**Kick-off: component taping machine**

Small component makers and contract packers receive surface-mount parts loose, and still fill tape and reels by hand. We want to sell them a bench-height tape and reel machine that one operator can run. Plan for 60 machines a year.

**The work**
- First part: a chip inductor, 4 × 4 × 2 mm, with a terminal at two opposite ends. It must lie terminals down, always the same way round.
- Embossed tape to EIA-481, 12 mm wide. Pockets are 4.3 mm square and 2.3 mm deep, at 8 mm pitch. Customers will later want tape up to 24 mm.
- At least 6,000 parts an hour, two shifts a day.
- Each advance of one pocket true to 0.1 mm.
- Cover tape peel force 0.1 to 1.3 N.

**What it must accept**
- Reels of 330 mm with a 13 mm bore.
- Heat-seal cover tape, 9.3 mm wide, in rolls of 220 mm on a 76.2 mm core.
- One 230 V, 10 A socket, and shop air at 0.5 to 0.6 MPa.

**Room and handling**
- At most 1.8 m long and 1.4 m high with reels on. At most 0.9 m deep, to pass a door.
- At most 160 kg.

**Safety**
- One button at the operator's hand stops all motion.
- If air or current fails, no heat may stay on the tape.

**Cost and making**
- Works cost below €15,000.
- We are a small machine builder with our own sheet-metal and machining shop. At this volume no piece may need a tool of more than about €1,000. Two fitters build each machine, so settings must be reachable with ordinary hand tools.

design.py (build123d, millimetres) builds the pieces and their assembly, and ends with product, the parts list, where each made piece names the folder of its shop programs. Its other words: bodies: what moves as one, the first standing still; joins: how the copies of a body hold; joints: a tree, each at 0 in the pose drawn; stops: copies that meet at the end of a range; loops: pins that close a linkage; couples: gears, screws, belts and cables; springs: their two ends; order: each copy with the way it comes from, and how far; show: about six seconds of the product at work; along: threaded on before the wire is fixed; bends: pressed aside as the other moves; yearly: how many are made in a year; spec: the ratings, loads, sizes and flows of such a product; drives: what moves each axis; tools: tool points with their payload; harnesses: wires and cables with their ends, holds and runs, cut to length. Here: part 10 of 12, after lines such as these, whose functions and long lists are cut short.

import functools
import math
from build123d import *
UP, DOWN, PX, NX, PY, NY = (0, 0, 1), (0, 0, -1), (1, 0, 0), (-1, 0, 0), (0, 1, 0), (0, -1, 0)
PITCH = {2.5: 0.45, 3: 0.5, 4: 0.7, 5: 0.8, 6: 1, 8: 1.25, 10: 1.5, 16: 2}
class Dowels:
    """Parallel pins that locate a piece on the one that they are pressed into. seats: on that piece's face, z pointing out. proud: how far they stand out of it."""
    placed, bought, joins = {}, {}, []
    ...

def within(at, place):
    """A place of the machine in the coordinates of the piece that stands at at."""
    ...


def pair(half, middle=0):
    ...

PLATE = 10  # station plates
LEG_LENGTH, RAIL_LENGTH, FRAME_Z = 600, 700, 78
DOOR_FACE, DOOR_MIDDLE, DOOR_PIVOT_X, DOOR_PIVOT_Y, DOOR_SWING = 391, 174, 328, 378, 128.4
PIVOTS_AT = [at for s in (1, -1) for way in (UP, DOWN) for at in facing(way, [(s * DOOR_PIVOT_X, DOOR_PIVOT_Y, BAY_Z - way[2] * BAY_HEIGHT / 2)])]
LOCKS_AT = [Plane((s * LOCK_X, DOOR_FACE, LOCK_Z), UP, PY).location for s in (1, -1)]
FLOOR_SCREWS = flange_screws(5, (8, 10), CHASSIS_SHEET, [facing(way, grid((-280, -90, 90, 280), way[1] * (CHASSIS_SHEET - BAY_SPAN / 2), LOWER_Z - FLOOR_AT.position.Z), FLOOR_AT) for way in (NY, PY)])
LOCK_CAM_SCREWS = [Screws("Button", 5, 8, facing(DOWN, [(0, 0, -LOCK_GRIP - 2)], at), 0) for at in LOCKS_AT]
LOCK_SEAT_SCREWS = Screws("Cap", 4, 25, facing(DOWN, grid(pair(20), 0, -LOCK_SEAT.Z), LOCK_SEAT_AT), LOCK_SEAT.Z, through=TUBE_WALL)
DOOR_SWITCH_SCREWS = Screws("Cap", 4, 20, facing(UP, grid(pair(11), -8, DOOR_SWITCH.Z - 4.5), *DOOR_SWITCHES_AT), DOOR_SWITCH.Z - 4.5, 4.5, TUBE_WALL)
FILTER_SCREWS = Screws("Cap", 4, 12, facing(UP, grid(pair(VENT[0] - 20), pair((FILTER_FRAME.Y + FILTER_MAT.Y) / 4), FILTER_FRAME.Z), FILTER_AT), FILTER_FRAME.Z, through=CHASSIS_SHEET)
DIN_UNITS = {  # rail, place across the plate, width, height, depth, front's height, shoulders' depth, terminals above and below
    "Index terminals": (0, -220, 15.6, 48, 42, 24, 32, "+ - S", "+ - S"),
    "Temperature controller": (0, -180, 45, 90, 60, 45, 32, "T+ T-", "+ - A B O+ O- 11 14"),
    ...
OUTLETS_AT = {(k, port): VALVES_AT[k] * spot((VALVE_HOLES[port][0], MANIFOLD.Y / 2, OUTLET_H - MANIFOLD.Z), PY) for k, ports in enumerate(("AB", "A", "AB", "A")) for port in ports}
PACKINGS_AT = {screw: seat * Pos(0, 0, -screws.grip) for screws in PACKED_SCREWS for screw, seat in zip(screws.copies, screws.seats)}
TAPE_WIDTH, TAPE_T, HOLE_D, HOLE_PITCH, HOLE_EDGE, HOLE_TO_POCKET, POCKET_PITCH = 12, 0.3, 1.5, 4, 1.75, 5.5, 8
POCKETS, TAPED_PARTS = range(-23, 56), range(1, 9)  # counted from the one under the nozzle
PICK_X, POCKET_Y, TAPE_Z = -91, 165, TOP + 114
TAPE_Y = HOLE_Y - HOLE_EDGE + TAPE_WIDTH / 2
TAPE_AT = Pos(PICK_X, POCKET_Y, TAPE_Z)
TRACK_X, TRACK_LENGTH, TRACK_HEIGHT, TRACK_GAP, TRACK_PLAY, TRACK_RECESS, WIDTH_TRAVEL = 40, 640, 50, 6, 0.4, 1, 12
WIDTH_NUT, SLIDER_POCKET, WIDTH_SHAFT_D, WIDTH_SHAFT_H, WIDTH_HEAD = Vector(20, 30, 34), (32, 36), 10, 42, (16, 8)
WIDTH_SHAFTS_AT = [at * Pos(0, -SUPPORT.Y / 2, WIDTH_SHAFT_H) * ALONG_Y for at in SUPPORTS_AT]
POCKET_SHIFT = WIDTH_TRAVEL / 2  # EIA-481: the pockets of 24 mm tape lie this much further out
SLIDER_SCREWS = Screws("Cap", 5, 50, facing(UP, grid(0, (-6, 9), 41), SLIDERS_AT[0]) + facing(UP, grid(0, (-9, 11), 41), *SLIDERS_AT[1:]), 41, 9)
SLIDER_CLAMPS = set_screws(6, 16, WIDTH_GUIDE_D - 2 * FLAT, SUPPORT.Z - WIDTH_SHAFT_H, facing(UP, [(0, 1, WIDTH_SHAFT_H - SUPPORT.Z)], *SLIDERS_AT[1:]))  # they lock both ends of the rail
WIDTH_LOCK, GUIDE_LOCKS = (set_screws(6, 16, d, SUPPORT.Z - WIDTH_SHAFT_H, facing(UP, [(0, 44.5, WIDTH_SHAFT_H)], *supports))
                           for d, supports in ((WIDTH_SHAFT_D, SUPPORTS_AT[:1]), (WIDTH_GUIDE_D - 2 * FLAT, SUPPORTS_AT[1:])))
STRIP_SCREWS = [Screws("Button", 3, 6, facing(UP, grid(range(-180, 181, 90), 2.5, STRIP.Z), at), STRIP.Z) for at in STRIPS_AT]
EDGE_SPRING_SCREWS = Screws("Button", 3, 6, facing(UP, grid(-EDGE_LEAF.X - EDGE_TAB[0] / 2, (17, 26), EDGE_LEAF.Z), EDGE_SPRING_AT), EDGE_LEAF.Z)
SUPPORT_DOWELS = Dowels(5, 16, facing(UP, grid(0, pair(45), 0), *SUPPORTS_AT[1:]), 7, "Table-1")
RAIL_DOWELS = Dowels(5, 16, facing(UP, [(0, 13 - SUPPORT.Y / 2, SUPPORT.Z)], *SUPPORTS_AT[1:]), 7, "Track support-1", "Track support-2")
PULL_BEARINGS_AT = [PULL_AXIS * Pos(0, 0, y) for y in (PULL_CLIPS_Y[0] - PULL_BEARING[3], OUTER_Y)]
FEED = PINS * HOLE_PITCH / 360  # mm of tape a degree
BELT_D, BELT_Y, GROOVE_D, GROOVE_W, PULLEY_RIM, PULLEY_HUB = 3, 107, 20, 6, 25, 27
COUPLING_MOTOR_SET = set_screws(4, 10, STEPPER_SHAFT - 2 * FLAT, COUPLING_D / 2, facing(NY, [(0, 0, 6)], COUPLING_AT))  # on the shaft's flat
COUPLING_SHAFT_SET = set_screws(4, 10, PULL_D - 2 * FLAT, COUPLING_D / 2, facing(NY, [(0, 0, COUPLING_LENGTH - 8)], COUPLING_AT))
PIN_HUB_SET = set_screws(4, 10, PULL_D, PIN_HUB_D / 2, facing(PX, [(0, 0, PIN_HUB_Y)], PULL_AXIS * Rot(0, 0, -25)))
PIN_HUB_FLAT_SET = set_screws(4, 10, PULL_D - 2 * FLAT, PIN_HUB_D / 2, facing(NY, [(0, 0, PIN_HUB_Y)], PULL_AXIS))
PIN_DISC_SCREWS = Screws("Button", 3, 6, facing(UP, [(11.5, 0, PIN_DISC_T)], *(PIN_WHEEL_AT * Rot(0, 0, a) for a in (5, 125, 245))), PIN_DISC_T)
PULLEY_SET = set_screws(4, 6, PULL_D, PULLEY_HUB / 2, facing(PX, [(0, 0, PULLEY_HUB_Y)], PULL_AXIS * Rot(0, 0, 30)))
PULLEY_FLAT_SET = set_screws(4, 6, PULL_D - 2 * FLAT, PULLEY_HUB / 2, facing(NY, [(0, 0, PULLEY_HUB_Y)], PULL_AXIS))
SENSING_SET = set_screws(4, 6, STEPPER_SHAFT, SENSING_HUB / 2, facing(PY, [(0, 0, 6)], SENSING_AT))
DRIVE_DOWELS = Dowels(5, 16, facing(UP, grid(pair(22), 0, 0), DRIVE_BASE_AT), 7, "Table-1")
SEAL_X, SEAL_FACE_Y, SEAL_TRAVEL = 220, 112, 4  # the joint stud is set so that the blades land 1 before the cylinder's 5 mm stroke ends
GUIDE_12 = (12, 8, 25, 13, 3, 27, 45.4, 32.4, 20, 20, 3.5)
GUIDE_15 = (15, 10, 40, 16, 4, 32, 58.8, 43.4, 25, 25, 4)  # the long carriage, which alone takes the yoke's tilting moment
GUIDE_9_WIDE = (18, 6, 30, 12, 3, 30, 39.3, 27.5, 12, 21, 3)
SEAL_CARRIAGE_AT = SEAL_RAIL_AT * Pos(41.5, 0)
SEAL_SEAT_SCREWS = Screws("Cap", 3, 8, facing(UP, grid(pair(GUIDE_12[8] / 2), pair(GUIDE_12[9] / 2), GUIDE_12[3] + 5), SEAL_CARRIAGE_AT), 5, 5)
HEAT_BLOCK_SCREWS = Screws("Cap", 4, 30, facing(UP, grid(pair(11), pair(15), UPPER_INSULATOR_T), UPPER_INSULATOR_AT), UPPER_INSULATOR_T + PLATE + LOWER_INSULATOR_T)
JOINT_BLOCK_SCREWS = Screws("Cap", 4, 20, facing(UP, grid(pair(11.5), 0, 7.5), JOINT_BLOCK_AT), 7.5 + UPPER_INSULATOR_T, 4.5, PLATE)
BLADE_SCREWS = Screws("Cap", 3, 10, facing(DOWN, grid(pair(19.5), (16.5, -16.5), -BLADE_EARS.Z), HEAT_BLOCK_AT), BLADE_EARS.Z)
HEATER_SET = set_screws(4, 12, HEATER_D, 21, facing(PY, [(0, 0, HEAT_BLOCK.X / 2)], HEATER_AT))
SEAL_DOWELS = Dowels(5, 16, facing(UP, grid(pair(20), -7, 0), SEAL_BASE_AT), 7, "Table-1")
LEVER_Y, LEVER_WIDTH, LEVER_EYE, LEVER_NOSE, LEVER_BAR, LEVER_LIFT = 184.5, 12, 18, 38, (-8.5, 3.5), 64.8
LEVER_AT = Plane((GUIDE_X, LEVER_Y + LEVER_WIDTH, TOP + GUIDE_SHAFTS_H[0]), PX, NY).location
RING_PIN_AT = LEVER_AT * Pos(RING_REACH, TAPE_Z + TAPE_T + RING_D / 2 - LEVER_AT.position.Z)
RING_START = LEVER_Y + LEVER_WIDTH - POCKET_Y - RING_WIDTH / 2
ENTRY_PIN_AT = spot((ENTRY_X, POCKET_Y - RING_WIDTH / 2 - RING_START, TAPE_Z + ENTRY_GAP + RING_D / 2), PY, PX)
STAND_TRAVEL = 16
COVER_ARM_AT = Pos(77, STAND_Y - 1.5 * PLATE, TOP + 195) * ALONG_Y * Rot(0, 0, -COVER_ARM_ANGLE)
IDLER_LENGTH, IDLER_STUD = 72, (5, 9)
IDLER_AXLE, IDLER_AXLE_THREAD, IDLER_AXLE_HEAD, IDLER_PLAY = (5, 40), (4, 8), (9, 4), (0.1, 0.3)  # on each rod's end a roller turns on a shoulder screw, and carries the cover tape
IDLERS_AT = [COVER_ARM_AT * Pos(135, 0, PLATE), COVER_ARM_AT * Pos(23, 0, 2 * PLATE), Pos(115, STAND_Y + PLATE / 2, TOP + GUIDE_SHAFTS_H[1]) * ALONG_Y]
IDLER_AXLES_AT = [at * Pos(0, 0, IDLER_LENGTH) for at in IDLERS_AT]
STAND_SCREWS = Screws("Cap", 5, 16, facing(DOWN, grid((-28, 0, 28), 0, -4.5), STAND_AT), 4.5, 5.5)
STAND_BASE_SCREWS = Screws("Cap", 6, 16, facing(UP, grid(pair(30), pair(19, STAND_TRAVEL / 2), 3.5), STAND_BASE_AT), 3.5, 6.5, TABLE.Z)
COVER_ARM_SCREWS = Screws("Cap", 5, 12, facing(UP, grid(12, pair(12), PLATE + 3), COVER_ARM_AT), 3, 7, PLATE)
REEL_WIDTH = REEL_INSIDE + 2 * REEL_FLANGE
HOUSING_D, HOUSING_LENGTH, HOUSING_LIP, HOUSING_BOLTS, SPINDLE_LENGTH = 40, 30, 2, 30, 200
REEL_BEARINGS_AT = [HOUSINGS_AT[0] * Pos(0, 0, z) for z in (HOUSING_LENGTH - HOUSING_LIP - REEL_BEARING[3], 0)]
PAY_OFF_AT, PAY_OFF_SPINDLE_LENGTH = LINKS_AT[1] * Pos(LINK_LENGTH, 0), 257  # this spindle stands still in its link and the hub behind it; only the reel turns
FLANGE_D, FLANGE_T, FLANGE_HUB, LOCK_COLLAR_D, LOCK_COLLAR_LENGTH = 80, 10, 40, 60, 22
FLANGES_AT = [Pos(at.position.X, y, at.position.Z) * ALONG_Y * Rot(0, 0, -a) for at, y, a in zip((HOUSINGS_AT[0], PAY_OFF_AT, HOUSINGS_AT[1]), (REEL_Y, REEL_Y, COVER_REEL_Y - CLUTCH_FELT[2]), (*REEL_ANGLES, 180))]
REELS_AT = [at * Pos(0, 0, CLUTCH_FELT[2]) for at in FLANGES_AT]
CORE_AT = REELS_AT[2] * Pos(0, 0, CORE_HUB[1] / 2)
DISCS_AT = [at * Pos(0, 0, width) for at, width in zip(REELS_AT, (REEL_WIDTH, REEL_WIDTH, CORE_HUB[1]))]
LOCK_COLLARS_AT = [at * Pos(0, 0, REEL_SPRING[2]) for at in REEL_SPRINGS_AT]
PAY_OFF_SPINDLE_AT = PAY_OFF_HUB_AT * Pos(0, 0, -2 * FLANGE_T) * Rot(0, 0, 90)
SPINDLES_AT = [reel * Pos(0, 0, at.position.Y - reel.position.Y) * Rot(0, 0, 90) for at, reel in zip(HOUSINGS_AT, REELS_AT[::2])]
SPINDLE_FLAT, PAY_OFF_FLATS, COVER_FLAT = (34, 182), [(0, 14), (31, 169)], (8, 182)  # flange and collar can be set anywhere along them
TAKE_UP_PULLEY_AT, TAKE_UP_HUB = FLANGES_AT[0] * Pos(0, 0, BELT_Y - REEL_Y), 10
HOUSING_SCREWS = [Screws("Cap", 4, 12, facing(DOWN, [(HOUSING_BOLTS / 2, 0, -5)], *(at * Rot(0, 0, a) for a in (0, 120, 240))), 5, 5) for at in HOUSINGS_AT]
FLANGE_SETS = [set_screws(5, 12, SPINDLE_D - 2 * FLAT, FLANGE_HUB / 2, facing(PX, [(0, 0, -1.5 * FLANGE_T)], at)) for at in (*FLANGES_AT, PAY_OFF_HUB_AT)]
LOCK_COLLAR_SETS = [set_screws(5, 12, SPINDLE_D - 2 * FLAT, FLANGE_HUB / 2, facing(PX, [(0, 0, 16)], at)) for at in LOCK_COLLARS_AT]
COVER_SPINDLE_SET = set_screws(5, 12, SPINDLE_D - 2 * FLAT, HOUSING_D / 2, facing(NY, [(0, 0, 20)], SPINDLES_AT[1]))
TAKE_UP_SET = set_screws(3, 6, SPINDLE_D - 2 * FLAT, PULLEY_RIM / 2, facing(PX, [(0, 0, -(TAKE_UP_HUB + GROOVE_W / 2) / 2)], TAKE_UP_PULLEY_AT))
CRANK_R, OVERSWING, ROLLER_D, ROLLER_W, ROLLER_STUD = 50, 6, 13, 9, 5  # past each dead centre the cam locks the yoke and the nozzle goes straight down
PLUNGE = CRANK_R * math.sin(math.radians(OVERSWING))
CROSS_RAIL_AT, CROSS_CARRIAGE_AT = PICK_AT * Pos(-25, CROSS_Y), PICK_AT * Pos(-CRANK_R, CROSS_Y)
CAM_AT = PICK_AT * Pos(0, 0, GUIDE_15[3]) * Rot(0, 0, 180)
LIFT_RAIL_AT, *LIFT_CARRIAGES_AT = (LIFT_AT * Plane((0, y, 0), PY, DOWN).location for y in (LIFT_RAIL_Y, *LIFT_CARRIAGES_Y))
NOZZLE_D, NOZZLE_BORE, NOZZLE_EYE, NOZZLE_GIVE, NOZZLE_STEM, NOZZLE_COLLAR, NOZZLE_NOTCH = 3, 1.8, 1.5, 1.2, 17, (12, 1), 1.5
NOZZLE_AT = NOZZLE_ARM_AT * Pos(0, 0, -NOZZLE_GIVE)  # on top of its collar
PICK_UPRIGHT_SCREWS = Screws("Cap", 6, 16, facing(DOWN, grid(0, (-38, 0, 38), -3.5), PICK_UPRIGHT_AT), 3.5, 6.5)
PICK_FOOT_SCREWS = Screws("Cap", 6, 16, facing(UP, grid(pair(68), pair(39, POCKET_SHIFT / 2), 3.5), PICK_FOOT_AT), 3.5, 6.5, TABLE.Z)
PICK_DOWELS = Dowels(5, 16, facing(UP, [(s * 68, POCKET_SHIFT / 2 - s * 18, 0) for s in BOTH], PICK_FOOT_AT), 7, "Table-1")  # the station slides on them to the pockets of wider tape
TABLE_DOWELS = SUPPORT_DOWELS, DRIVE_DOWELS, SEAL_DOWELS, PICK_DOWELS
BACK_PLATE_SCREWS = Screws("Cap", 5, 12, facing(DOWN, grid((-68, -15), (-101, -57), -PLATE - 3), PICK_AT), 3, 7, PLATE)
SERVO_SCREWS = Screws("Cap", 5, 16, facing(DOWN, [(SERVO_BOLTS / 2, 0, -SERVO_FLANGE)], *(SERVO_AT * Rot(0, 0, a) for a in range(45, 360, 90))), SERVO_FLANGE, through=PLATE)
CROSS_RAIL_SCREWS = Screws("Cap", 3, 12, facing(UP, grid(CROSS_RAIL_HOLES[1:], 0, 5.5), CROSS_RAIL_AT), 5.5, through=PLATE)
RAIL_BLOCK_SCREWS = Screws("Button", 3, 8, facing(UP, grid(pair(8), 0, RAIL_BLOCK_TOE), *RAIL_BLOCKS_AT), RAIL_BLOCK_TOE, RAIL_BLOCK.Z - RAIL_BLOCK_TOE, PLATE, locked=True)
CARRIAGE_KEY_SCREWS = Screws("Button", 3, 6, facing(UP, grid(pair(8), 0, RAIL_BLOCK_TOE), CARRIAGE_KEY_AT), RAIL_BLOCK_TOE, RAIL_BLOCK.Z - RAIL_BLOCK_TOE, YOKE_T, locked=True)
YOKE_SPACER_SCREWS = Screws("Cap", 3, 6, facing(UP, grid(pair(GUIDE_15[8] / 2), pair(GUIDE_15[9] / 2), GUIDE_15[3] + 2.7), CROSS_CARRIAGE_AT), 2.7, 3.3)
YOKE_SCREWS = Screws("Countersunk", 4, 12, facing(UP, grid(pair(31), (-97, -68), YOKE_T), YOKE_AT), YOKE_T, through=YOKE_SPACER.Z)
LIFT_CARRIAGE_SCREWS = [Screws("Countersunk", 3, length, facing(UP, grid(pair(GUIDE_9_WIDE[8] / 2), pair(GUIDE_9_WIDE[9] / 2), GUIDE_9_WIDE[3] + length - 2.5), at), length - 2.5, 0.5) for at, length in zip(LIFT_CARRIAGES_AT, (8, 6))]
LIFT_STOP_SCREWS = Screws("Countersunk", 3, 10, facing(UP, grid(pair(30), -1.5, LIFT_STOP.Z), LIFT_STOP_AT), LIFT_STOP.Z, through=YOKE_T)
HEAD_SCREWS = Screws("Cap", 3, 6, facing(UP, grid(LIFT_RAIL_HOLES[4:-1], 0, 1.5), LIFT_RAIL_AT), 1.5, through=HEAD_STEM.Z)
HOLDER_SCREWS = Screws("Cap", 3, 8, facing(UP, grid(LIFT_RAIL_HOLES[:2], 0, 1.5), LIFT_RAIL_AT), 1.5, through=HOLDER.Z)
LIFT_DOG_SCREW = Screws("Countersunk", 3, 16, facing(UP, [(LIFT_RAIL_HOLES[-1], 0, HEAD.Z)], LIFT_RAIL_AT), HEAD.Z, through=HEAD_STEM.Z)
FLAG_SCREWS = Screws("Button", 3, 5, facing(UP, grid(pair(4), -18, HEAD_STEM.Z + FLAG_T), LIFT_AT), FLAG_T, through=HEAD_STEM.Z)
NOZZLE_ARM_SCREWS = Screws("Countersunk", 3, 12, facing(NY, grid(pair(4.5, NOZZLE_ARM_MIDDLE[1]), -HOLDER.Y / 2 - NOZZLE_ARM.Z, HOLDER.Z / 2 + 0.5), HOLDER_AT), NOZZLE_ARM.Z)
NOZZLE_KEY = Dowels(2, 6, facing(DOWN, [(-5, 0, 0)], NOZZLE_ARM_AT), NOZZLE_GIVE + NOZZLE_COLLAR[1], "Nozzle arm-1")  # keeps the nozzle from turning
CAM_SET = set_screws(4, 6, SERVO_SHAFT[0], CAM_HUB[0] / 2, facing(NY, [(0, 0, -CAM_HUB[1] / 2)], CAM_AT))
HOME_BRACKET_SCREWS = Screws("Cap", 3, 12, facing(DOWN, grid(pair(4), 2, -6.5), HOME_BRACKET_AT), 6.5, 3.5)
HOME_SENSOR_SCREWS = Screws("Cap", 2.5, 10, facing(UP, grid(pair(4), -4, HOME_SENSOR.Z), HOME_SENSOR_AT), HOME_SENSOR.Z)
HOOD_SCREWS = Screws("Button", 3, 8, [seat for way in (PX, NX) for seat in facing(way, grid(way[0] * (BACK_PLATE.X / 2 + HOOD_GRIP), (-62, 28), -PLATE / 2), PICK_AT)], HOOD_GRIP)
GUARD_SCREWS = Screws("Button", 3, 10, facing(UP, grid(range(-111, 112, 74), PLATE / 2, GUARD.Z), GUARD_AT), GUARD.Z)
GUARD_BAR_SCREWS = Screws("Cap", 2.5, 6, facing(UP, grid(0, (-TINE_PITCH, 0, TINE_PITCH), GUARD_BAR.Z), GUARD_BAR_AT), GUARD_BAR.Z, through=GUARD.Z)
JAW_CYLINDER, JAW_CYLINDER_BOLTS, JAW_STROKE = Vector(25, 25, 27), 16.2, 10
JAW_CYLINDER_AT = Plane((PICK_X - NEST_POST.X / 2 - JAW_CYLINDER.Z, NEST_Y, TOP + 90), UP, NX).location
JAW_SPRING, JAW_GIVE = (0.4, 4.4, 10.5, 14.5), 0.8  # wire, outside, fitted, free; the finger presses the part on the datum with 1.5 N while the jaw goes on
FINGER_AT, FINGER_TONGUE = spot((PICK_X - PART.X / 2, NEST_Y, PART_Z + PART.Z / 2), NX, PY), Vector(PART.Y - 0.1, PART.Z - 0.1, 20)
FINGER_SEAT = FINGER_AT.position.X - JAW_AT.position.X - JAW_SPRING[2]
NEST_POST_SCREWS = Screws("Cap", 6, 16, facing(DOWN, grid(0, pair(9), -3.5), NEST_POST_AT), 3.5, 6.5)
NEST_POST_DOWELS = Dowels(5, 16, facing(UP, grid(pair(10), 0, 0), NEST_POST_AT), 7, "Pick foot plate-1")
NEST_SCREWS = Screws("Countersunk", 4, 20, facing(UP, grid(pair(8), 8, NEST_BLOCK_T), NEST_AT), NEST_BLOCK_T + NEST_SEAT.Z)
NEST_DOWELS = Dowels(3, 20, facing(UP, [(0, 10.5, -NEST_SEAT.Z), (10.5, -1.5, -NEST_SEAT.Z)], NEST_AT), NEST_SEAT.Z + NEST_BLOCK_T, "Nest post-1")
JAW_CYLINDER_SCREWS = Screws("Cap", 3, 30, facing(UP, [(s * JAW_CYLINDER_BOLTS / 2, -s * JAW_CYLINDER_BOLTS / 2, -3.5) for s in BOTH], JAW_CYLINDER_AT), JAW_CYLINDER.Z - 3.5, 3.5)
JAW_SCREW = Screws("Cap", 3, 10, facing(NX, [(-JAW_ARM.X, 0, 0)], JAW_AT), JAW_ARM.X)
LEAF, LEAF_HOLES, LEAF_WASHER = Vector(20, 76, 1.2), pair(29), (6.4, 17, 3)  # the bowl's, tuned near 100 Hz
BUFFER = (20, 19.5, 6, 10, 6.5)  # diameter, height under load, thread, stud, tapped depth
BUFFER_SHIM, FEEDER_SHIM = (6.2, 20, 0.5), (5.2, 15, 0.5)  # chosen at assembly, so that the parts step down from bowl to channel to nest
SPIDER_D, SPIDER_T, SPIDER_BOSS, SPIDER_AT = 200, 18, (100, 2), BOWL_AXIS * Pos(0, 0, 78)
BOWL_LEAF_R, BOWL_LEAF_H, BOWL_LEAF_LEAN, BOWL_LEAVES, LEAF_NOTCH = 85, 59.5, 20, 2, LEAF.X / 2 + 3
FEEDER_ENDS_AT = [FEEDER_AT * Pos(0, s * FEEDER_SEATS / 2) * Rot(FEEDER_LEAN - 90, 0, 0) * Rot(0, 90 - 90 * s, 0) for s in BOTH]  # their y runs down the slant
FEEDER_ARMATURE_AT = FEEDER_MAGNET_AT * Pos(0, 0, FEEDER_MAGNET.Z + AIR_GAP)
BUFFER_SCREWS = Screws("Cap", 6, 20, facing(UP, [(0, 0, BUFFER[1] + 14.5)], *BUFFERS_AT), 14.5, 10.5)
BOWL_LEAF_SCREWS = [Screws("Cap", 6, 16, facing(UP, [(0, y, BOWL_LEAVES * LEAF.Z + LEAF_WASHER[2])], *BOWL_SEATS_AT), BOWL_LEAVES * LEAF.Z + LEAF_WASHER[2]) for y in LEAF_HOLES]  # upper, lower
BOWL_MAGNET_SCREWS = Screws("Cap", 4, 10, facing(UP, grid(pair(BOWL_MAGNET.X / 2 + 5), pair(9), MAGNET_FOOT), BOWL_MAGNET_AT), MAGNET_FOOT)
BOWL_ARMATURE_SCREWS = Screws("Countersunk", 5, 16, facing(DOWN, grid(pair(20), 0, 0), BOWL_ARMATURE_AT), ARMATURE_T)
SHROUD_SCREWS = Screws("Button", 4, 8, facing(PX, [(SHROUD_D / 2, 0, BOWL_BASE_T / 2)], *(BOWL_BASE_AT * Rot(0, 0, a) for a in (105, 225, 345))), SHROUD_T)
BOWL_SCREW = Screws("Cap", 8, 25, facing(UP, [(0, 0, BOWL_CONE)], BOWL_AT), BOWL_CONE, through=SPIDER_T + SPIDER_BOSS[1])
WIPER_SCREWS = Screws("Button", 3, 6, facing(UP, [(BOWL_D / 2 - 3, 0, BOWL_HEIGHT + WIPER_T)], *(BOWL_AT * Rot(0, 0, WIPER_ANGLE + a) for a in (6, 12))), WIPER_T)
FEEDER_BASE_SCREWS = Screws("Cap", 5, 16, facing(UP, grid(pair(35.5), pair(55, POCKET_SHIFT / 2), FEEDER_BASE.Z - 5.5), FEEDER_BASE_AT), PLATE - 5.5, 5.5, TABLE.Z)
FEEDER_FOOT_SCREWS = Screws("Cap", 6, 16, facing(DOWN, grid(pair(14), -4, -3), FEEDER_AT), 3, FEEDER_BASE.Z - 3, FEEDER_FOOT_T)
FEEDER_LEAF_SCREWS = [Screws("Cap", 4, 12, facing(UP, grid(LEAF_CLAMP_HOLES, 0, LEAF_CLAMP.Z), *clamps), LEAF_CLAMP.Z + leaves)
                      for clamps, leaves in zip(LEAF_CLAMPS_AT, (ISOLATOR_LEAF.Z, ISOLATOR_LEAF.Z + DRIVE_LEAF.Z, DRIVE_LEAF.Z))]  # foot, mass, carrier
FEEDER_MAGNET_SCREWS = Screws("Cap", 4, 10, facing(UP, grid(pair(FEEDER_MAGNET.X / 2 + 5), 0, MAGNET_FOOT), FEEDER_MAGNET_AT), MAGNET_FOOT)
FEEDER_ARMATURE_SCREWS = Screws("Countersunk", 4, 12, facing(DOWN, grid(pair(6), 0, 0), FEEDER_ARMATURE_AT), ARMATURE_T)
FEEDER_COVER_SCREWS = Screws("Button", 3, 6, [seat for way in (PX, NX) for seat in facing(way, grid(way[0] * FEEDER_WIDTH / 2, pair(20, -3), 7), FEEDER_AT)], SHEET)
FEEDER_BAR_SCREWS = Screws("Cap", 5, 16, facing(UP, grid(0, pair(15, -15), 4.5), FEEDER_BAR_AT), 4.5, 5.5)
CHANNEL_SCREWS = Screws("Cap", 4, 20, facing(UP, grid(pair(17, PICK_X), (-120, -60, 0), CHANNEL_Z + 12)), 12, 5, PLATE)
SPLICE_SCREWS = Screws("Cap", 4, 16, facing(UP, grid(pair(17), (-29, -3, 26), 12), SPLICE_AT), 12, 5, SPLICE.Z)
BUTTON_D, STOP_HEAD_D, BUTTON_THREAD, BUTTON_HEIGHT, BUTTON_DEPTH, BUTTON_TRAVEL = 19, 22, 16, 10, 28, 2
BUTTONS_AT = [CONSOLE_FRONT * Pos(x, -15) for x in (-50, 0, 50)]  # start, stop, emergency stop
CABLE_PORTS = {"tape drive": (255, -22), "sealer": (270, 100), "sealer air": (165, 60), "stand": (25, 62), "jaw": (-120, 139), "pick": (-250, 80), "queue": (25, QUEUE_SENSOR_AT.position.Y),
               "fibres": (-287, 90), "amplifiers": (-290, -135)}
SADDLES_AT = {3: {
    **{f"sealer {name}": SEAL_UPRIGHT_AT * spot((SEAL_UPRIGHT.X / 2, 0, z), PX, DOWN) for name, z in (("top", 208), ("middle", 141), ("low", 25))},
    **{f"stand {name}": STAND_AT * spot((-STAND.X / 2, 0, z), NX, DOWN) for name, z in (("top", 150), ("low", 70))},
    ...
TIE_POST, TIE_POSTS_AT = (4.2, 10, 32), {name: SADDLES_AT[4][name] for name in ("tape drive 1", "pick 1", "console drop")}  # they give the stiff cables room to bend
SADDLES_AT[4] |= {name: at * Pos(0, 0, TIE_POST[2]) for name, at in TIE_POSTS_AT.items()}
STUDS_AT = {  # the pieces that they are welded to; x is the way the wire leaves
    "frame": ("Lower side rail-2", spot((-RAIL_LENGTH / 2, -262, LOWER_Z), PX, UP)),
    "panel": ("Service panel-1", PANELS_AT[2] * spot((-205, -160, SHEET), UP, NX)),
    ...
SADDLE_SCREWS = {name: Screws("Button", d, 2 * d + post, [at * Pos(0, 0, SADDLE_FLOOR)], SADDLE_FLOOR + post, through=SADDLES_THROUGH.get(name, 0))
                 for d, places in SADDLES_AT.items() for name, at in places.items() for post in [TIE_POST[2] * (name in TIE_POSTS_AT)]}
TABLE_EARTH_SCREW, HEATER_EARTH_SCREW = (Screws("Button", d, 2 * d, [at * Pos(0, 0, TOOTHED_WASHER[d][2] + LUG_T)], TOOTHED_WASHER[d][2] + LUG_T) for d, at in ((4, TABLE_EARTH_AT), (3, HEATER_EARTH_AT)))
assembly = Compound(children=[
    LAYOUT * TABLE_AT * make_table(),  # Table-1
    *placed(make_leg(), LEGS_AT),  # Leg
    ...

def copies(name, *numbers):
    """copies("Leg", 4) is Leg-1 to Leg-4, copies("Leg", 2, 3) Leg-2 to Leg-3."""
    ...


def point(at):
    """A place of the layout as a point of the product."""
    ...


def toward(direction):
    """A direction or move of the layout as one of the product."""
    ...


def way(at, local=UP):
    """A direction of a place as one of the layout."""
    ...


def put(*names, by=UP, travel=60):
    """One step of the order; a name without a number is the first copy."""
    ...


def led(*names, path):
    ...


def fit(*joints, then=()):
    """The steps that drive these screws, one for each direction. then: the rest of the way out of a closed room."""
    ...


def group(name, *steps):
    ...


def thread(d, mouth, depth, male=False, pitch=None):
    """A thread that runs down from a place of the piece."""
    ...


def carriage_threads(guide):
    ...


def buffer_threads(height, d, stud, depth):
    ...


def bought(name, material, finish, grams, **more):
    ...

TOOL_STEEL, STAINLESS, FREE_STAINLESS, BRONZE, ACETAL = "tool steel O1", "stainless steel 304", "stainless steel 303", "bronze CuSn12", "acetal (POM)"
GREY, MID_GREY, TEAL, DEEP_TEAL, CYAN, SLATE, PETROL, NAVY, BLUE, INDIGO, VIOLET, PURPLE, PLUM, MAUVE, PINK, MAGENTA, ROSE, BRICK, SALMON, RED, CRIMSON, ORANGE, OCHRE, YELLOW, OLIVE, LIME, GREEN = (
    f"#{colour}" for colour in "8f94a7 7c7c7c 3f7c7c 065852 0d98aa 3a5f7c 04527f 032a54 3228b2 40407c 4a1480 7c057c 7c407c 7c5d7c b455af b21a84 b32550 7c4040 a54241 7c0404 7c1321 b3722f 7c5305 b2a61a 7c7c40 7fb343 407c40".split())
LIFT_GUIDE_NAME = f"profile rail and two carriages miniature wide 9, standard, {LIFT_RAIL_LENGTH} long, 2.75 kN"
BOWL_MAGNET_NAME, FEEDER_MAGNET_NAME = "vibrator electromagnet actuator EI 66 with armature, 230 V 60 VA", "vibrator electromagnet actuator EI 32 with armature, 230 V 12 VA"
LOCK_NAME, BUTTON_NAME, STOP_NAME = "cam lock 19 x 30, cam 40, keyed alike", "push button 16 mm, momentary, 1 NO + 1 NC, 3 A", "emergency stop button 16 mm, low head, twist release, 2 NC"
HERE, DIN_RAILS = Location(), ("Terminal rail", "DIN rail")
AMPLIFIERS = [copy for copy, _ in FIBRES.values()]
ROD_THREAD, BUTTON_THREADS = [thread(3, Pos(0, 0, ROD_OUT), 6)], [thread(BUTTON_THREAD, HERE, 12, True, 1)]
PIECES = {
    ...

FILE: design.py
    "Lift carriage": bought(LIFT_GUIDE_NAME, "bearing steel", GREEN, 40, threads=carriage_threads(GUIDE_9_WIDE)),
    "Cartridge heater": bought("cartridge heater 10 x 50 with sleeved lead, 230 V 150 W", STAINLESS, RED, 18),
    "Thermal fuse": bought("thermal fuse 240 C 10 A 250 V in a ceramic sleeve", "ceramic", "white ceramic", 1.1),
    "Thermocouple": bought("screw-in thermocouple K, M4, 400 C", STAINLESS, "stainless steel", 1.2, threads=[thread(4, HERE, 6, True)]),
    "Leaf washer": bought("heavy washer DIN 7349 M6, 17 x 3", "zinc steel", "zinc steel", 4.6),
    "Rubber mount": bought("rubber buffer mount 20 x 20 M6, stud 10 mm and tapped hole, 70 N/mm", "rubber NR on steel plates", "black rubber", 18, threads=buffer_threads(*BUFFER[1:])),
    **{f"{name} shim": bought(f"shim washer {size[0]} x {size[1]} x {size[2]}, or from 0.1 to 1 thick to suit", "steel", "bright steel", grams) for name, size, grams in (("Bowl", BUFFER_SHIM, 1.1), ("Feeder", FEEDER_SHIM, 0.25))},
    "Bowl magnet": bought(BOWL_MAGNET_NAME, "laminated steel and copper", "dark grey paint", 480),
    "Bowl armature": bought(BOWL_MAGNET_NAME, "laminated steel", "blackened steel", 90),
    "Feeder magnet": bought(FEEDER_MAGNET_NAME, "laminated steel and copper", "dark grey paint", 120),
    "Feeder armature": bought(FEEDER_MAGNET_NAME, "laminated steel", "blackened steel", 22),
    "Touch screen": bought("touch panel 4.3 inch, flush snap-in bezel, RS-485, 24 V 4 W", "PC V0", "black plastic", 180),
    "Service socket": bought("panel USB-A socket, snap-in", "PC V0", "#707070 plastic", 10),
    "Button body": bought(BUTTON_NAME, "PA6", "black plastic", 7, threads=BUTTON_THREADS),
    "Start button": bought(BUTTON_NAME, "PC", "green plastic", 2),
    "Stop button": bought(BUTTON_NAME, "PC", "black plastic", 2),
    "Emergency stop body": bought(STOP_NAME, "PA6", "yellow plastic", 8, threads=BUTTON_THREADS),
    "Emergency stop head": bought(STOP_NAME, "PA6", "red plastic", 3),
    "Button nut": bought("panel nut M16 x 1", "PA6", "grey plastic", 0.5, threads=[thread(BUTTON_THREAD, Pos(0, 0, 3), 3, pitch=1)]),
}
PIECES["Cover tape arm"]["threads"] = [thread(IDLER_STUD[0], within(COVER_ARM_AT, IDLERS_AT[0]), PLATE)]

LOWER_RAILS = ["Lower side rail-1", "Lower front rail-1", "Lower side rail-2", "Lower rear rail-1"]
UPPER_RAILS = ["Take-up side rail-1", "Upper front rail-1", "Pay-off side rail-1", "Upper rear rail-1"]
DOORS = ["Left door-1", "Right door-1"]
SORTER, IDLERS = [*copies("Bowl fibre", 2), "Reject jet-1"], ("Upper", "Middle", "Lower")
DOOR_SEALS = [copies("Sill felt", 2) + copies("Edge felt", 2), copies("Sill felt", 3, 4) + ["Edge felt-3"]]
SADDLES = {name: f"Tie saddle M{d}-{k}" for d, places in SADDLES_AT.items() for k, name in enumerate(places, 1)}
TIE_POSTS = {name: f"Tie post-{k}" for k, name in enumerate(TIE_POSTS_AT, 1)}
GROMMETS = {name: f"{name.capitalize()} grommet-1" for name in CABLE_PORTS}
STUDS = {name: [f"{piece}-{k}" for piece in ("Earth stud", "Toothed washer M5", "Nut M5")] for k, name in enumerate(STUDS_AT, 1)}
MAGNET_SETS = [(copies("Weld stud", 2 * n - 1, 2 * n), [f"Door magnet-{n}"], copies("Nut M5", len(STUDS) + 2 * n - 1, len(STUDS) + 2 * n)) for n in (1, 2)]
OUTLET_FITTINGS, JET_FITTING = {outlet: f"Push-in fitting-{k}" for k, outlet in enumerate(OUTLETS_AT, 1)}, f"Push-in fitting-{len(OUTLETS_AT) + 1}"
BUTTONS = {"start button": ("Button body-1", "Start button-1"), "stop button": ("Button body-2", "Stop button-1"), "emergency stop": ("Emergency stop body-1", "Emergency stop head-1")}
REEL_STACKS = [("Take-up flange-1", "Clutch felt-1", "Reel-1", "Pressure disc-1", "Reel spring-1", "Lock collar-1"),
               ("Pay-off flange-1", "Clutch felt-2", "Reel-2", "Pressure disc-2", "Drag spring-1", "Lock collar-2"),
               ("Cover tape flange-1", "Clutch felt-3", "@cover tape roll", "Cover tape disc-1", "Drag spring-2", "Cover tape collar-1")]
SPINDLES = {  # flange, reel and collar slide on from the front: the spindle, what stops the flange and where, and the move that lines the reel up with the track
    "take-up": ("Reel spindle-1", "Take-up pulley-1", TAKE_UP_PULLEY_AT * Pos(0, 0, GROOVE_W / 2 + 1), TAPE_Y - REEL_WIDTH / 2 - REELS_AT[0].position.Y),
    "pay-off": ("Pay-off spindle-1", "Pay-off link-1", PAY_OFF_AT * Pos(0, 0, PLATE), TAPE_Y - REEL_WIDTH / 2 - REELS_AT[1].position.Y),
    "cover tape": ("Cover tape spindle-1", "Cover tape housing-1", SPINDLES_AT[1] * Pos(0, 0, HOUSING_LENGTH), POCKET_Y - CORE_AT.position.Y - STAND_TRAVEL),
}
FLAT_ENDS = [SPINDLES_AT[0] * Pos(0, 0, SPINDLE_FLAT[1]), PAY_OFF_SPINDLE_AT * Pos(0, 0, PAY_OFF_FLATS[1][1]), SPINDLES_AT[1] * Pos(0, 0, COVER_FLAT[1])]
ON_SPINDLES = [{"flange": [*stack[:2], *FLANGE_SETS[k].copies], "reel": [*stack[3:5]], "collar": [stack[5], *LOCK_COLLAR_SETS[k].copies]} for k, stack in enumerate(REEL_STACKS)]
FLANGE_BACKS = [round(stop.position.Y - flange.position.Y + 2 * FLANGE_T, 2) for (_, _, stop, _), flange in zip(SPINDLES.values(), FLANGES_AT)]
COLLAR_TRAVELS = [round(flat.position.Y - lock.seats[0].position.Y - lock.d / 2, 2) for flat, lock in zip(FLAT_ENDS, LOCK_COLLAR_SETS)]


def saddles(*names):
    return [copy for name in names for copy in (SADDLES[name], *SADDLE_SCREWS[name].copies)]


BODIES = {
    "frame": ["Table-1"],
    "pick station": ["Pick foot plate-1", "Pick upright-1", "Back plate-1", "Clear cover-1", "Finger guard-1", "Guard bar-1", "Servo motor-1", "Cross rail-1", *copies("Rail block", 4), *copies("Stop pad", 4), "Home bracket-1", "Home sensor-1",
                     "Nest post-1", "Nest seat-1", "Nest block-1", "Nest fibre-1", "Component-9", "Jaw cylinder-1", "Cylinder switch-2", *copies("Throttle fitting", 4, 5), *saddles("pick top", "pick low", "home", "jaw foot"),
                     *(name for fasteners in (PICK_UPRIGHT_SCREWS, BACK_PLATE_SCREWS, SERVO_SCREWS, CROSS_RAIL_SCREWS, RAIL_BLOCK_SCREWS, HOME_BRACKET_SCREWS, HOME_SENSOR_SCREWS, HOOD_SCREWS, GUARD_SCREWS, GUARD_BAR_SCREWS,
                                              NEST_POST_SCREWS, NEST_POST_DOWELS, NEST_SCREWS, NEST_DOWELS, JAW_CYLINDER_SCREWS) for name in fasteners.copies)],
    "crank": ["Servo shaft-1", "Crank cam-1", "Crank pin-1", *copies("Crank spacer", 2), *copies("Cam follower", 2), "Thin nut M5-1", *CAM_SET.copies],
    "yoke": ["Yoke-1", "Cross carriage-1", "Yoke spacer-1", "Lift stop-1", "Rail block-5", *copies("Lift carriage", 2), *copies("Eccentric follower", 4), *copies("Thin nut M5", 2, 5),
             *(name for screws in (YOKE_SPACER_SCREWS, YOKE_SCREWS, CARRIAGE_KEY_SCREWS, LIFT_STOP_SCREWS, *LIFT_CARRIAGE_SCREWS) for name in screws.copies)],
    "lift slide": ["Lift rail-1", "Lift head-1", "Lift dog-1", "Home flag-1", "Nozzle holder-1", "Nozzle arm-1", "Barbed elbow-1", *NOZZLE_KEY.copies,
                   *(name for screws in (HEAD_SCREWS, LIFT_DOG_SCREW, HOLDER_SCREWS, FLAG_SCREWS, NOZZLE_ARM_SCREWS) for name in screws.copies)],
    "nozzle": ["Nozzle-1", "E-clip 2.3-1"],
    "nest jaw": ["Nest jaw-1", "Jaw cylinder rod-1", *JAW_SCREW.copies],
    "jaw finger": ["Jaw finger-1", "E-clip 2.3-2"],
    "pull shaft": ["Pull shaft-1", "Stepper shaft-1", "Coupling-1", "Pin wheel-1", "Pin wheel hub-1", "Belt pulley-1", "Sensing wheel-1", *copies("Bearing 6901 inner", 2), *copies("Circlip 12", 2),
                   *(name for screws in (COUPLING_MOTOR_SET, COUPLING_SHAFT_SET, PIN_HUB_SET, PIN_HUB_FLAT_SET, PIN_DISC_SCREWS, PULLEY_SET, PULLEY_FLAT_SET, SENSING_SET) for name in screws.copies)],
    "tape": ["Carrier tape-1", *copies("Component", len(TAPED_PARTS))],
    "sealing head": ["Carriage seat-1", "Sealer carriage-1", "Seal cylinder rod-1", "Joint stud-1", "Joint block-1", "Upper insulator-1", "Lower insulator-1", "Heating block-1", "Cartridge heater-1", "Thermocouple-1", "Thermal fuse-1",
                     "Toothed washer M3-1", "Thin nut M3-1", "Sealing blade-2", *saddles("head"),
                     *(name for screws in (SEAL_SEAT_SCREWS, HEAT_BLOCK_SCREWS, JOINT_BLOCK_SCREWS, BLADE_SCREWS, HEATER_SET, HEATER_EARTH_SCREW) for name in screws.copies)],
    "outer blade": ["Sealing blade-1"],
    "take-up spindle": ["Reel spindle-1", "Take-up pulley-1", *TAKE_UP_SET.copies, "Circlip 12-3", *copies("Bearing 6801 inner", 2)],
    "cover stand": ["Stand base-1", "Stand upright-1", "Cover tape arm-1", "Upper idler rod-1", "Middle idler rod-1", "Lower idler rod-1", *copies("Idler axle", 3), "Cover tape housing-1", "Cover tape spindle-1", *saddles("stand top", "stand low"),
                    *(name for screws in (STAND_SCREWS, COVER_ARM_SCREWS, HOUSING_SCREWS[1], COVER_SPINDLE_SET) for name in screws.copies)],
    "wound reel": ["Reel-1"],
    "supply reel": ["Reel-2"],
    "cover tape roll": ["Core hub-1", "O-ring-1", "Cover tape reel-1"],
    **{f"{name} {part}": names for name, parts in zip(SPINDLES, ON_SPINDLES) for part, names in parts.items()},
    "adjustable rail": ["Adjustable rail-1", "Width nut-1", "Hold-down strip-1", "Edge spring-1", *copies("Rail slider", 2),
                        *(name for screws in (SLIDER_SCREWS, SLIDER_CLAMPS, STRIP_SCREWS[1], EDGE_SPRING_SCREWS) for name in screws.copies)],
    "width screw": ["Width screw-1", "Circlip 8-1"],
    "press lever": ["Press lever-1", "Press pin-1", "E-clip 3.2-1", "Thumb screw-1"],
    "press ring": ["Press ring-1"],
    "entry ring": ["Press ring-2"],
    "pocket cover": ["Pocket cover-1"],
    **{f"{name.lower()} idler": [f"{name} idler roller-1"] for name in IDLERS},
    "bowl stand": ["Bowl base-1", "Bowl magnet-1", "Bowl shroud-1", *copies("Leaf washer", 4, 6), *copies("Leaf spring", 3 * BOWL_LEAVES),
                   *(name for screws in (BOWL_LEAF_SCREWS[1], BOWL_MAGNET_SCREWS, SHROUD_SCREWS) for name in screws.copies)],
    "feeder stand": ["Feeder base-1", "Feeder foot-1", "Feeder mass-1", "Feeder magnet-1", "Right feeder cover-1", "Left feeder cover-1", *copies("Isolator leaf", 2), *copies("Drive leaf", 2), *copies("Leaf clamp", 4),
                     *(name for screws in (FEEDER_FOOT_SCREWS, *FEEDER_LEAF_SCREWS[:2], FEEDER_MAGNET_SCREWS, FEEDER_COVER_SCREWS) for name in screws.copies)],
    "bowl": ["Bowl-1", "Bowl wiper-1", *copies("Bowl fibre", 2), "Reject jet-1", *WIPER_SCREWS.copies, "Bowl spider-1", "Bowl armature-1", *copies("Leaf washer", 3), *BOWL_LEAF_SCREWS[0].copies, *BOWL_ARMATURE_SCREWS.copies, *BOWL_SCREW.copies],
    "feed channel": ["Feeder carrier-1", "Feeder armature-1", "Feeder bar-1", "Feed channel-1", "Inlet channel-1", "Channel cover-1", "Inlet cover-1", "Splice plate-1", "Queue fibre-1", *copies("Leaf clamp", 5, 6),
                     *(name for screws in (FEEDER_LEAF_SCREWS[2], FEEDER_ARMATURE_SCREWS, FEEDER_BAR_SCREWS, CHANNEL_SCREWS, SPLICE_SCREWS) for name in screws.copies)],
    **{f"{side} door": [DOORS[k], f"Lock barrel-{k + 1}", f"Lock nut-{k + 1}", *DOOR_SEALS[k], *STUDS[f"{side} door"], *sum(MAGNET_SETS[k], [])] for k, side in enumerate(("left", "right"))},
    **{f"{side} lock": [f"Lock plug-{k + 1}", f"Lock cam-{k + 1}", *LOCK_CAM_SCREWS[k].copies] for k, side in enumerate(("left", "right"))},
    **{name: [cap] for name, (_, cap) in BUTTONS.items()},
}

JOINS = [
    *([rail, f"Leg-{(k - end) % 4 + 1}", "weld"] for rails in (LOWER_RAILS, UPPER_RAILS) for k, rail in enumerate(rails) for end in (0, 1)),  # MAG
    *([f"Leg cap-{k}", f"Leg-{k}", "weld"] for k in range(1, 5)),
    ["Post foot-1", "Post-1", "weld"], ["Post head-1", "Post-1", "weld"], *([lug, "Control box-1", "weld"] for lug in copies("Lid lug", 4)), ["Air niche-1", "Service panel-1", "weld"],  # TIG
    *([f"Cable bush-{k}", other, "press"] for k, grommet in enumerate(GROMMETS.values(), 1) for other in ("Table-1", grommet)),
    *Dowels.joins, ["O-ring-1", "Core hub-1", "press"], ["Cover tape reel-1", "O-ring-1", "press"],
    ["Width bush-1", "Screw support-1", "press"], ["Post bush-1", "Post foot-1", "press"],
    ["Press pin-1", "Press lever-1", "press"], ["Press pin-2", "Entry block-1", "press"],
    ["Bearing 6901 outer-1", "Bearing plate-1", "press"], ["Bearing 6901 outer-2", "Outer bearing plate-1", "press"],
    *([ring, "Pull shaft-1", "press"] for ring in copies("Bearing 6901 inner", 2)),
    *([ring, "Reel spindle-1", "press"] for ring in copies("Bearing 6801 inner", 2)),
    *([felt, flange, "glue"] for flange, felt, *_ in REEL_STACKS), *([name, "Bowl-1", "glue"] for name in SORTER),
    ["Nest fibre-1", "Nest block-1", "glue"], ["Queue fibre-1", "Feed channel-1", "glue"],
    *([f"Stop pad-{k}", f"Rail block-{k}", "glue"] for k in range(1, 5)),
    *([strip, door, "glue"] for door, strips in zip(DOORS, DOOR_SEALS) for strip in strips),
    ["Thermal fuse-1", "Heating block-1", "glue"],  # ceramic cement
    *([f"{name}-1", f"{DIN_RAILS[rail]}-1", "snap"] for name, (rail, *_) in DIN_UNITS.items()),
    *([copy, "Amplifier rail-1", "snap"] for copy in AMPLIFIERS),
    *([f"{lid}-{k}", f"{duct}-{k}", "snap"] for lid, duct in (("Duct lid", "Wiring duct"), ("Riser lid", "Riser duct")) for k in (1, 2)),
    *([STUDS[name][0], piece, "weld"] for name, (piece, _) in STUDS_AT.items()), *([stud, door, "weld"] for door, (studs, *_) in zip(DOORS, MAGNET_SETS) for stud in studs),  # stud welding
    ["Cylinder switch-1", "Seal cylinder-1", "clamp"], ["Cylinder switch-2", "Jaw cylinder-1", "clamp"],
    ["Touch screen-1", "Control box-1", "snap"], ["Service socket-1", "Control box-1", "snap"], ["Hose grommet-1", "Air niche-1", "snap"],
    *([part, "Carrier tape-1", "rests"] for part in copies("Component", len(TAPED_PARTS))), ["Component-9", "Nest seat-1", "rests"],
]


def joint(name, kind, moves, at, axis, span=None, on="frame", **more):
    return {"name": name, "type": kind, "on": on, "moves": moves, "at": point(at), "axis": toward(axis), **({"range": list(span)} if span else {}), **more}


def reel_slides(k, name, body):
    """A reel is set along its spindle's flat: collar, reel and flange move in this order, and set screws keep them."""
    spindle, travel = SPINDLES[name][0], COLLAR_TRAVELS[k]
    slides = {"collar": (LOCK_COLLARS_AT[k], 0, {"holds_by": [LOCK_COLLAR_SETS[k].copies[0], spindle]}),
              "reel": (DISCS_AT[k], 0, {"after": {f"{name} collar": travel}}),
              "flange": (FLANGES_AT[k], FLANGE_BACKS[k], {"holds_by": [FLANGE_SETS[k].copies[0], spindle], "after": {f"{name} collar": travel, f"{name} reel": travel}})}
    return [joint(f"{name} {part}", "slide", f"{name} {part}", at, PY, (back, travel), on=body, **more) for part, (at, back, more) in slides.items()]


INDEX_TURN, TAPE_RUN = POCKET_PITCH / FEED, 600  # the wheel turns on until the tape has left the track
BOWL_SWING, FEEDER_THROW = 0.2, 0.4  # degrees and mm each way
WIDTH_TURNS = 360 * WIDTH_TRAVEL / PITCH[WIDTH_SHAFT_D]
JOINTS = [
    joint("pick station", "slide", "pick station", PICK_DOWELS.seats[0] * Pos(0, 0, PLATE / 2), PY, (0, POCKET_SHIFT), holds_by=[PICK_FOOT_SCREWS.copies[0], "Pick foot plate-1"]),
    joint("pick crank", "hinge", "crank", CAM_AT, NX, (-OVERSWING, 180 + OVERSWING), on="pick station"),
    joint("traverse", "slide", "yoke", CROSS_CARRIAGE_AT * Pos(0, 0, GUIDE_15[1]), PY, (0, 2 * CRANK_R), on="pick station"),
    joint("lift", "slide", "lift slide", LIFT_CARRIAGES_AT[0] * Pos(0, 0, GUIDE_9_WIDE[1]), UP, (-round(PLUNGE, 2), CRANK_R), on="yoke"),
    joint("nozzle give", "slide", "nozzle", NOZZLE_AT * Pos(0, 0, 8), UP, (0, NOZZLE_GIVE), on="lift slide"),
    joint("nest jaw", "slide", "nest jaw", JAW_CYLINDER_AT, NX, (0, JAW_STROKE), on="pick station"),
    joint("jaw give", "slide", "jaw finger", FINGER_AT * Pos(0, 0, FINGER_SEAT + JAW_SPRING[2]), PX, (0, JAW_GIVE), on="nest jaw", holds_by="load", after={"nest jaw": JAW_STROKE}),  # the part in the nest pushes the finger back
    joint("index", "hinge", "pull shaft", PULL_BEARINGS_AT[0], NY, (0, TAPE_RUN / FEED)),
    joint("tape feed", "slide", "tape", TAPE_AT, PX, (0, TAPE_RUN), comes_out=True),
    joint("seal", "slide", "sealing head", SEAL_CARRIAGE_AT * Pos(0, 0, GUIDE_12[1]), DOWN, (0, SEAL_TRAVEL)),
    joint("blade width", "slide", "outer blade", BLADE_SCREWS.seats[0], PY, (0, WIDTH_TRAVEL), on="sealing head", holds_by=[BLADE_SCREWS.copies[0], "Sealing blade-1"]),
    joint("take-up", "hinge", "take-up spindle", REEL_BEARINGS_AT[0], NY),
    joint("cover stand", "slide", "cover stand", STAND_BASE_SCREWS.seats[0], PY, (0, STAND_TRAVEL), holds_by=[STAND_BASE_SCREWS.copies[0], "Stand base-1"]),
    *reel_slides(0, "take-up", "take-up spindle"), *reel_slides(1, "pay-off", "frame"), *reel_slides(2, "cover tape", "cover stand"),
    joint("take-up clutch", "hinge", "wound reel", REELS_AT[0] * Pos(0, 0, REEL_WIDTH / 2), PY, on="take-up reel", holds_by=["Clutch felt-1", "Reel-1"]),
    joint("pay-off", "hinge", "supply reel", REELS_AT[1] * Pos(0, 0, REEL_WIDTH / 2), PY, on="pay-off reel", holds_by=["Clutch felt-2", "Reel-2"]),
    joint("cover tape", "hinge", "cover tape roll", CORE_AT, NY, on="cover tape reel", holds_by=["Clutch felt-3", "Core hub-1"]),
    joint("width screw", "hinge", "width screw", WIDTH_SHAFTS_AT[0] * Pos(0, 0, 100), NY, (0, WIDTH_TURNS), holds_by=[WIDTH_LOCK.copies[0], "Width screw-1"]),
    joint("track width", "slide", "adjustable rail", WIDTH_SHAFTS_AT[1] * Pos(0, 0, 55), PY, (0, WIDTH_TRAVEL), holds_by=[SLIDER_CLAMPS.copies[0], "Width guide-1"]),
    joint("press lever", "hinge", "press lever", LEVER_AT, NY, (0, LEVER_LIFT), holds_by=["Thumb screw-1", "Lever shaft-1"]),
    joint("press ring", "hinge", "press ring", RING_PIN_AT * Pos(0, 0, RING_START), NY, on="press lever"),
    joint("entry ring", "hinge", "entry ring", ENTRY_PIN_AT * Pos(0, 0, RING_START), NY),
    *(joint(f"{name.lower()} idler", "hinge", f"{name.lower()} idler", at * Pos(0, 0, IDLER_AXLE[1] / 2), PY, on="cover stand") for name, at in zip(IDLERS, IDLER_AXLES_AT)),
    # For wider tape the pocket cover, the linear feeder and the bowl are set forward as far as the pick station
    joint("pocket cover", "slide", "pocket cover", STRIP_SCREWS[0].seats[0], PY, (0, POCKET_SHIFT), holds_by=[STRIP_SCREWS[0].copies[0], "Pocket cover-1"], after={"width screw": WIDTH_TURNS}),
    joint("feeder stand", "slide", "feeder stand", FEEDER_BASE_SCREWS.seats[0], PY, (0, POCKET_SHIFT), holds_by=[FEEDER_BASE_SCREWS.copies[0], "Feeder base-1"], after={"pick station": POCKET_SHIFT}),
    joint("bowl stand", "slide", "bowl stand", BUFFER_SCREWS.seats[0], PY, (0, POCKET_SHIFT), holds_by=[BUFFER_SCREWS.copies[0], "Bowl base-1"], after={"pick station": POCKET_SHIFT, "feeder stand": POCKET_SHIFT}),
    joint("bowl", "hinge", "bowl", SPIDER_AT, UP, pair(BOWL_SWING), on="bowl stand", flexes="Leaf spring-1"),
    joint("linear feeder", "slide", "feed channel", FEEDER_ARMATURE_AT, way(FEEDER_ENDS_AT[1]), pair(FEEDER_THROW), on="feeder stand"),  # on two parallel leaves
    joint("left door", "hinge", "left door", PIVOTS_AT[0], DOWN, (0, DOOR_SWING), after={"left lock": 90}, holds_by=["Lock cam-1", "Lock seat-1"]),
    joint("right door", "hinge", "right door", PIVOTS_AT[2], UP, (0, DOOR_SWING), after={"right lock": 90}, holds_by=["Lock cam-2", "Lock seat-1"]),
    joint("left lock", "hinge", "left lock", LOCKS_AT[0], PY, (0, 90), on="left door", holds_by=["Lock barrel-1", "Lock plug-1"]),
    joint("right lock", "hinge", "right lock", LOCKS_AT[1], NY, (0, 90), on="right door", holds_by=["Lock barrel-2", "Lock plug-2"]),
    *(joint(name, "slide", name, at, NY, (0, BUTTON_TRAVEL)) for name, at in zip(BUTTONS, BUTTONS_AT)),
]


def leaf(copy, seat, stand, body, holes=LEAF_HOLES, t=LEAF.Z):
    return {"copy": copy, "from": [stand, point(seat * Pos(0, holes[1], t / 2))], "to": [body, point(seat * Pos(0, holes[0], t / 2))]}


def bearing(size, k, by):
    return put(f"Bearing {size} inner-{k}", f"Bearing {size} outer-{k}", by=by)


def flange_steps(k):
    return [*(put(name, by=PY, travel=260) for name in REEL_STACKS[k][:2]), *fit(FLANGE_SETS[k])]


def reel_steps(k):
    return [*(put(name, by=PY, travel=260) for name in REEL_STACKS[k][2:]), *fit(LOCK_COLLAR_SETS[k])]


def onto(seats, name, first=1):
    """Copies that are laid on slanted seats, one after the other."""
    return [put(f"{name}-{k}", by=way(seat)) for k, seat in enumerate(seats, first)]


def saddle_steps(*names):
    """Saddles that lie on one face, and their screws."""
    out = way(SADDLE_SCREWS[names[0]].seats[0])
    posts, screws = [TIE_POSTS[name] for name in names if name in TIE_POSTS], [SADDLE_SCREWS[name] for name in names]
    return [*(put(post, by=out, travel=20) for post in posts), put(*(SADDLES[name] for name in names), by=out, travel=20),
            put(*(screw.copies[0] for screw in screws), by=out, travel=max(screw.length for screw in screws) + 12)]


def stud_steps(*names):
    """Earth studs on one face, then their washers, then their nuts."""
    return [put(*alike, by=way(STUDS_AT[names[0]][1]), travel=80) for alike in zip(*(STUDS[name] for name in names))]


def packing_step(screws, by):
    return put(*(f"Packing washer-{k}" for k, screw in enumerate(PACKINGS_AT, 1) if screw in screws[1].copies), by=by, travel=30)


def door_steps(k):
    n = k + 1
    return [group(f"door {n}", put(DOORS[k]), *stud_steps(("left door", "right door")[k]), *(put(*alike, by=NY) for alike in MAGNET_SETS[k]), put(*DOOR_SEALS[k], by=NY),
                  put(f"Lock barrel-{n}", f"Lock plug-{n}", by=PY), put(f"Lock nut-{n}", by=NY)),
            put(f"Pivot washer-{n}", by=PY), put(f"@door {n}", by=PY),
            *(led(f"Door pivot-{2 * n - lower}", path=[[0, 0, lift], [0, -45, 0], OUT_AT_THE_TOP]) for lower, lift in ((1, 20), (0, -20))), put(f"Lock cam-{n}", by=NY), *fit(LOCK_CAM_SCREWS[k])]


OUT_AT_THE_TOP = [0, 0, LEG_LENGTH]
ORDER = [
    # Frame and cabinet
    put("Leg-1"), put(LOWER_RAILS[0], UPPER_RAILS[0], by=NY), put(LOWER_RAILS[1], UPPER_RAILS[1], by=NX), put("Leg-2", by=NX), put("Leg-4", by=NY),
    put(LOWER_RAILS[2], UPPER_RAILS[2], by=NY), put(LOWER_RAILS[3], UPPER_RAILS[3], by=NX), put("Leg-3", by=NY),
    *stud_steps("frame"), *stud_steps("left sill", "right sill"), put(*copies("Leg cap", 4), by=DOWN), put(*copies("Nut M16", 4), by=DOWN), put(*copies("Levelling foot", 4), by=DOWN),
    put("Cabinet floor", by=DOWN), packing_step(FLOOR_SCREWS, DOWN), *fit(*FLOOR_SCREWS), put("Filter mat"), put("Filter frame"), *fit(FILTER_SCREWS),
    put("Lock seat", *copies("Door switch", 2), by=DOWN), *fit(LOCK_SEAT_SCREWS, DOOR_SWITCH_SCREWS), *saddle_steps("door link"),
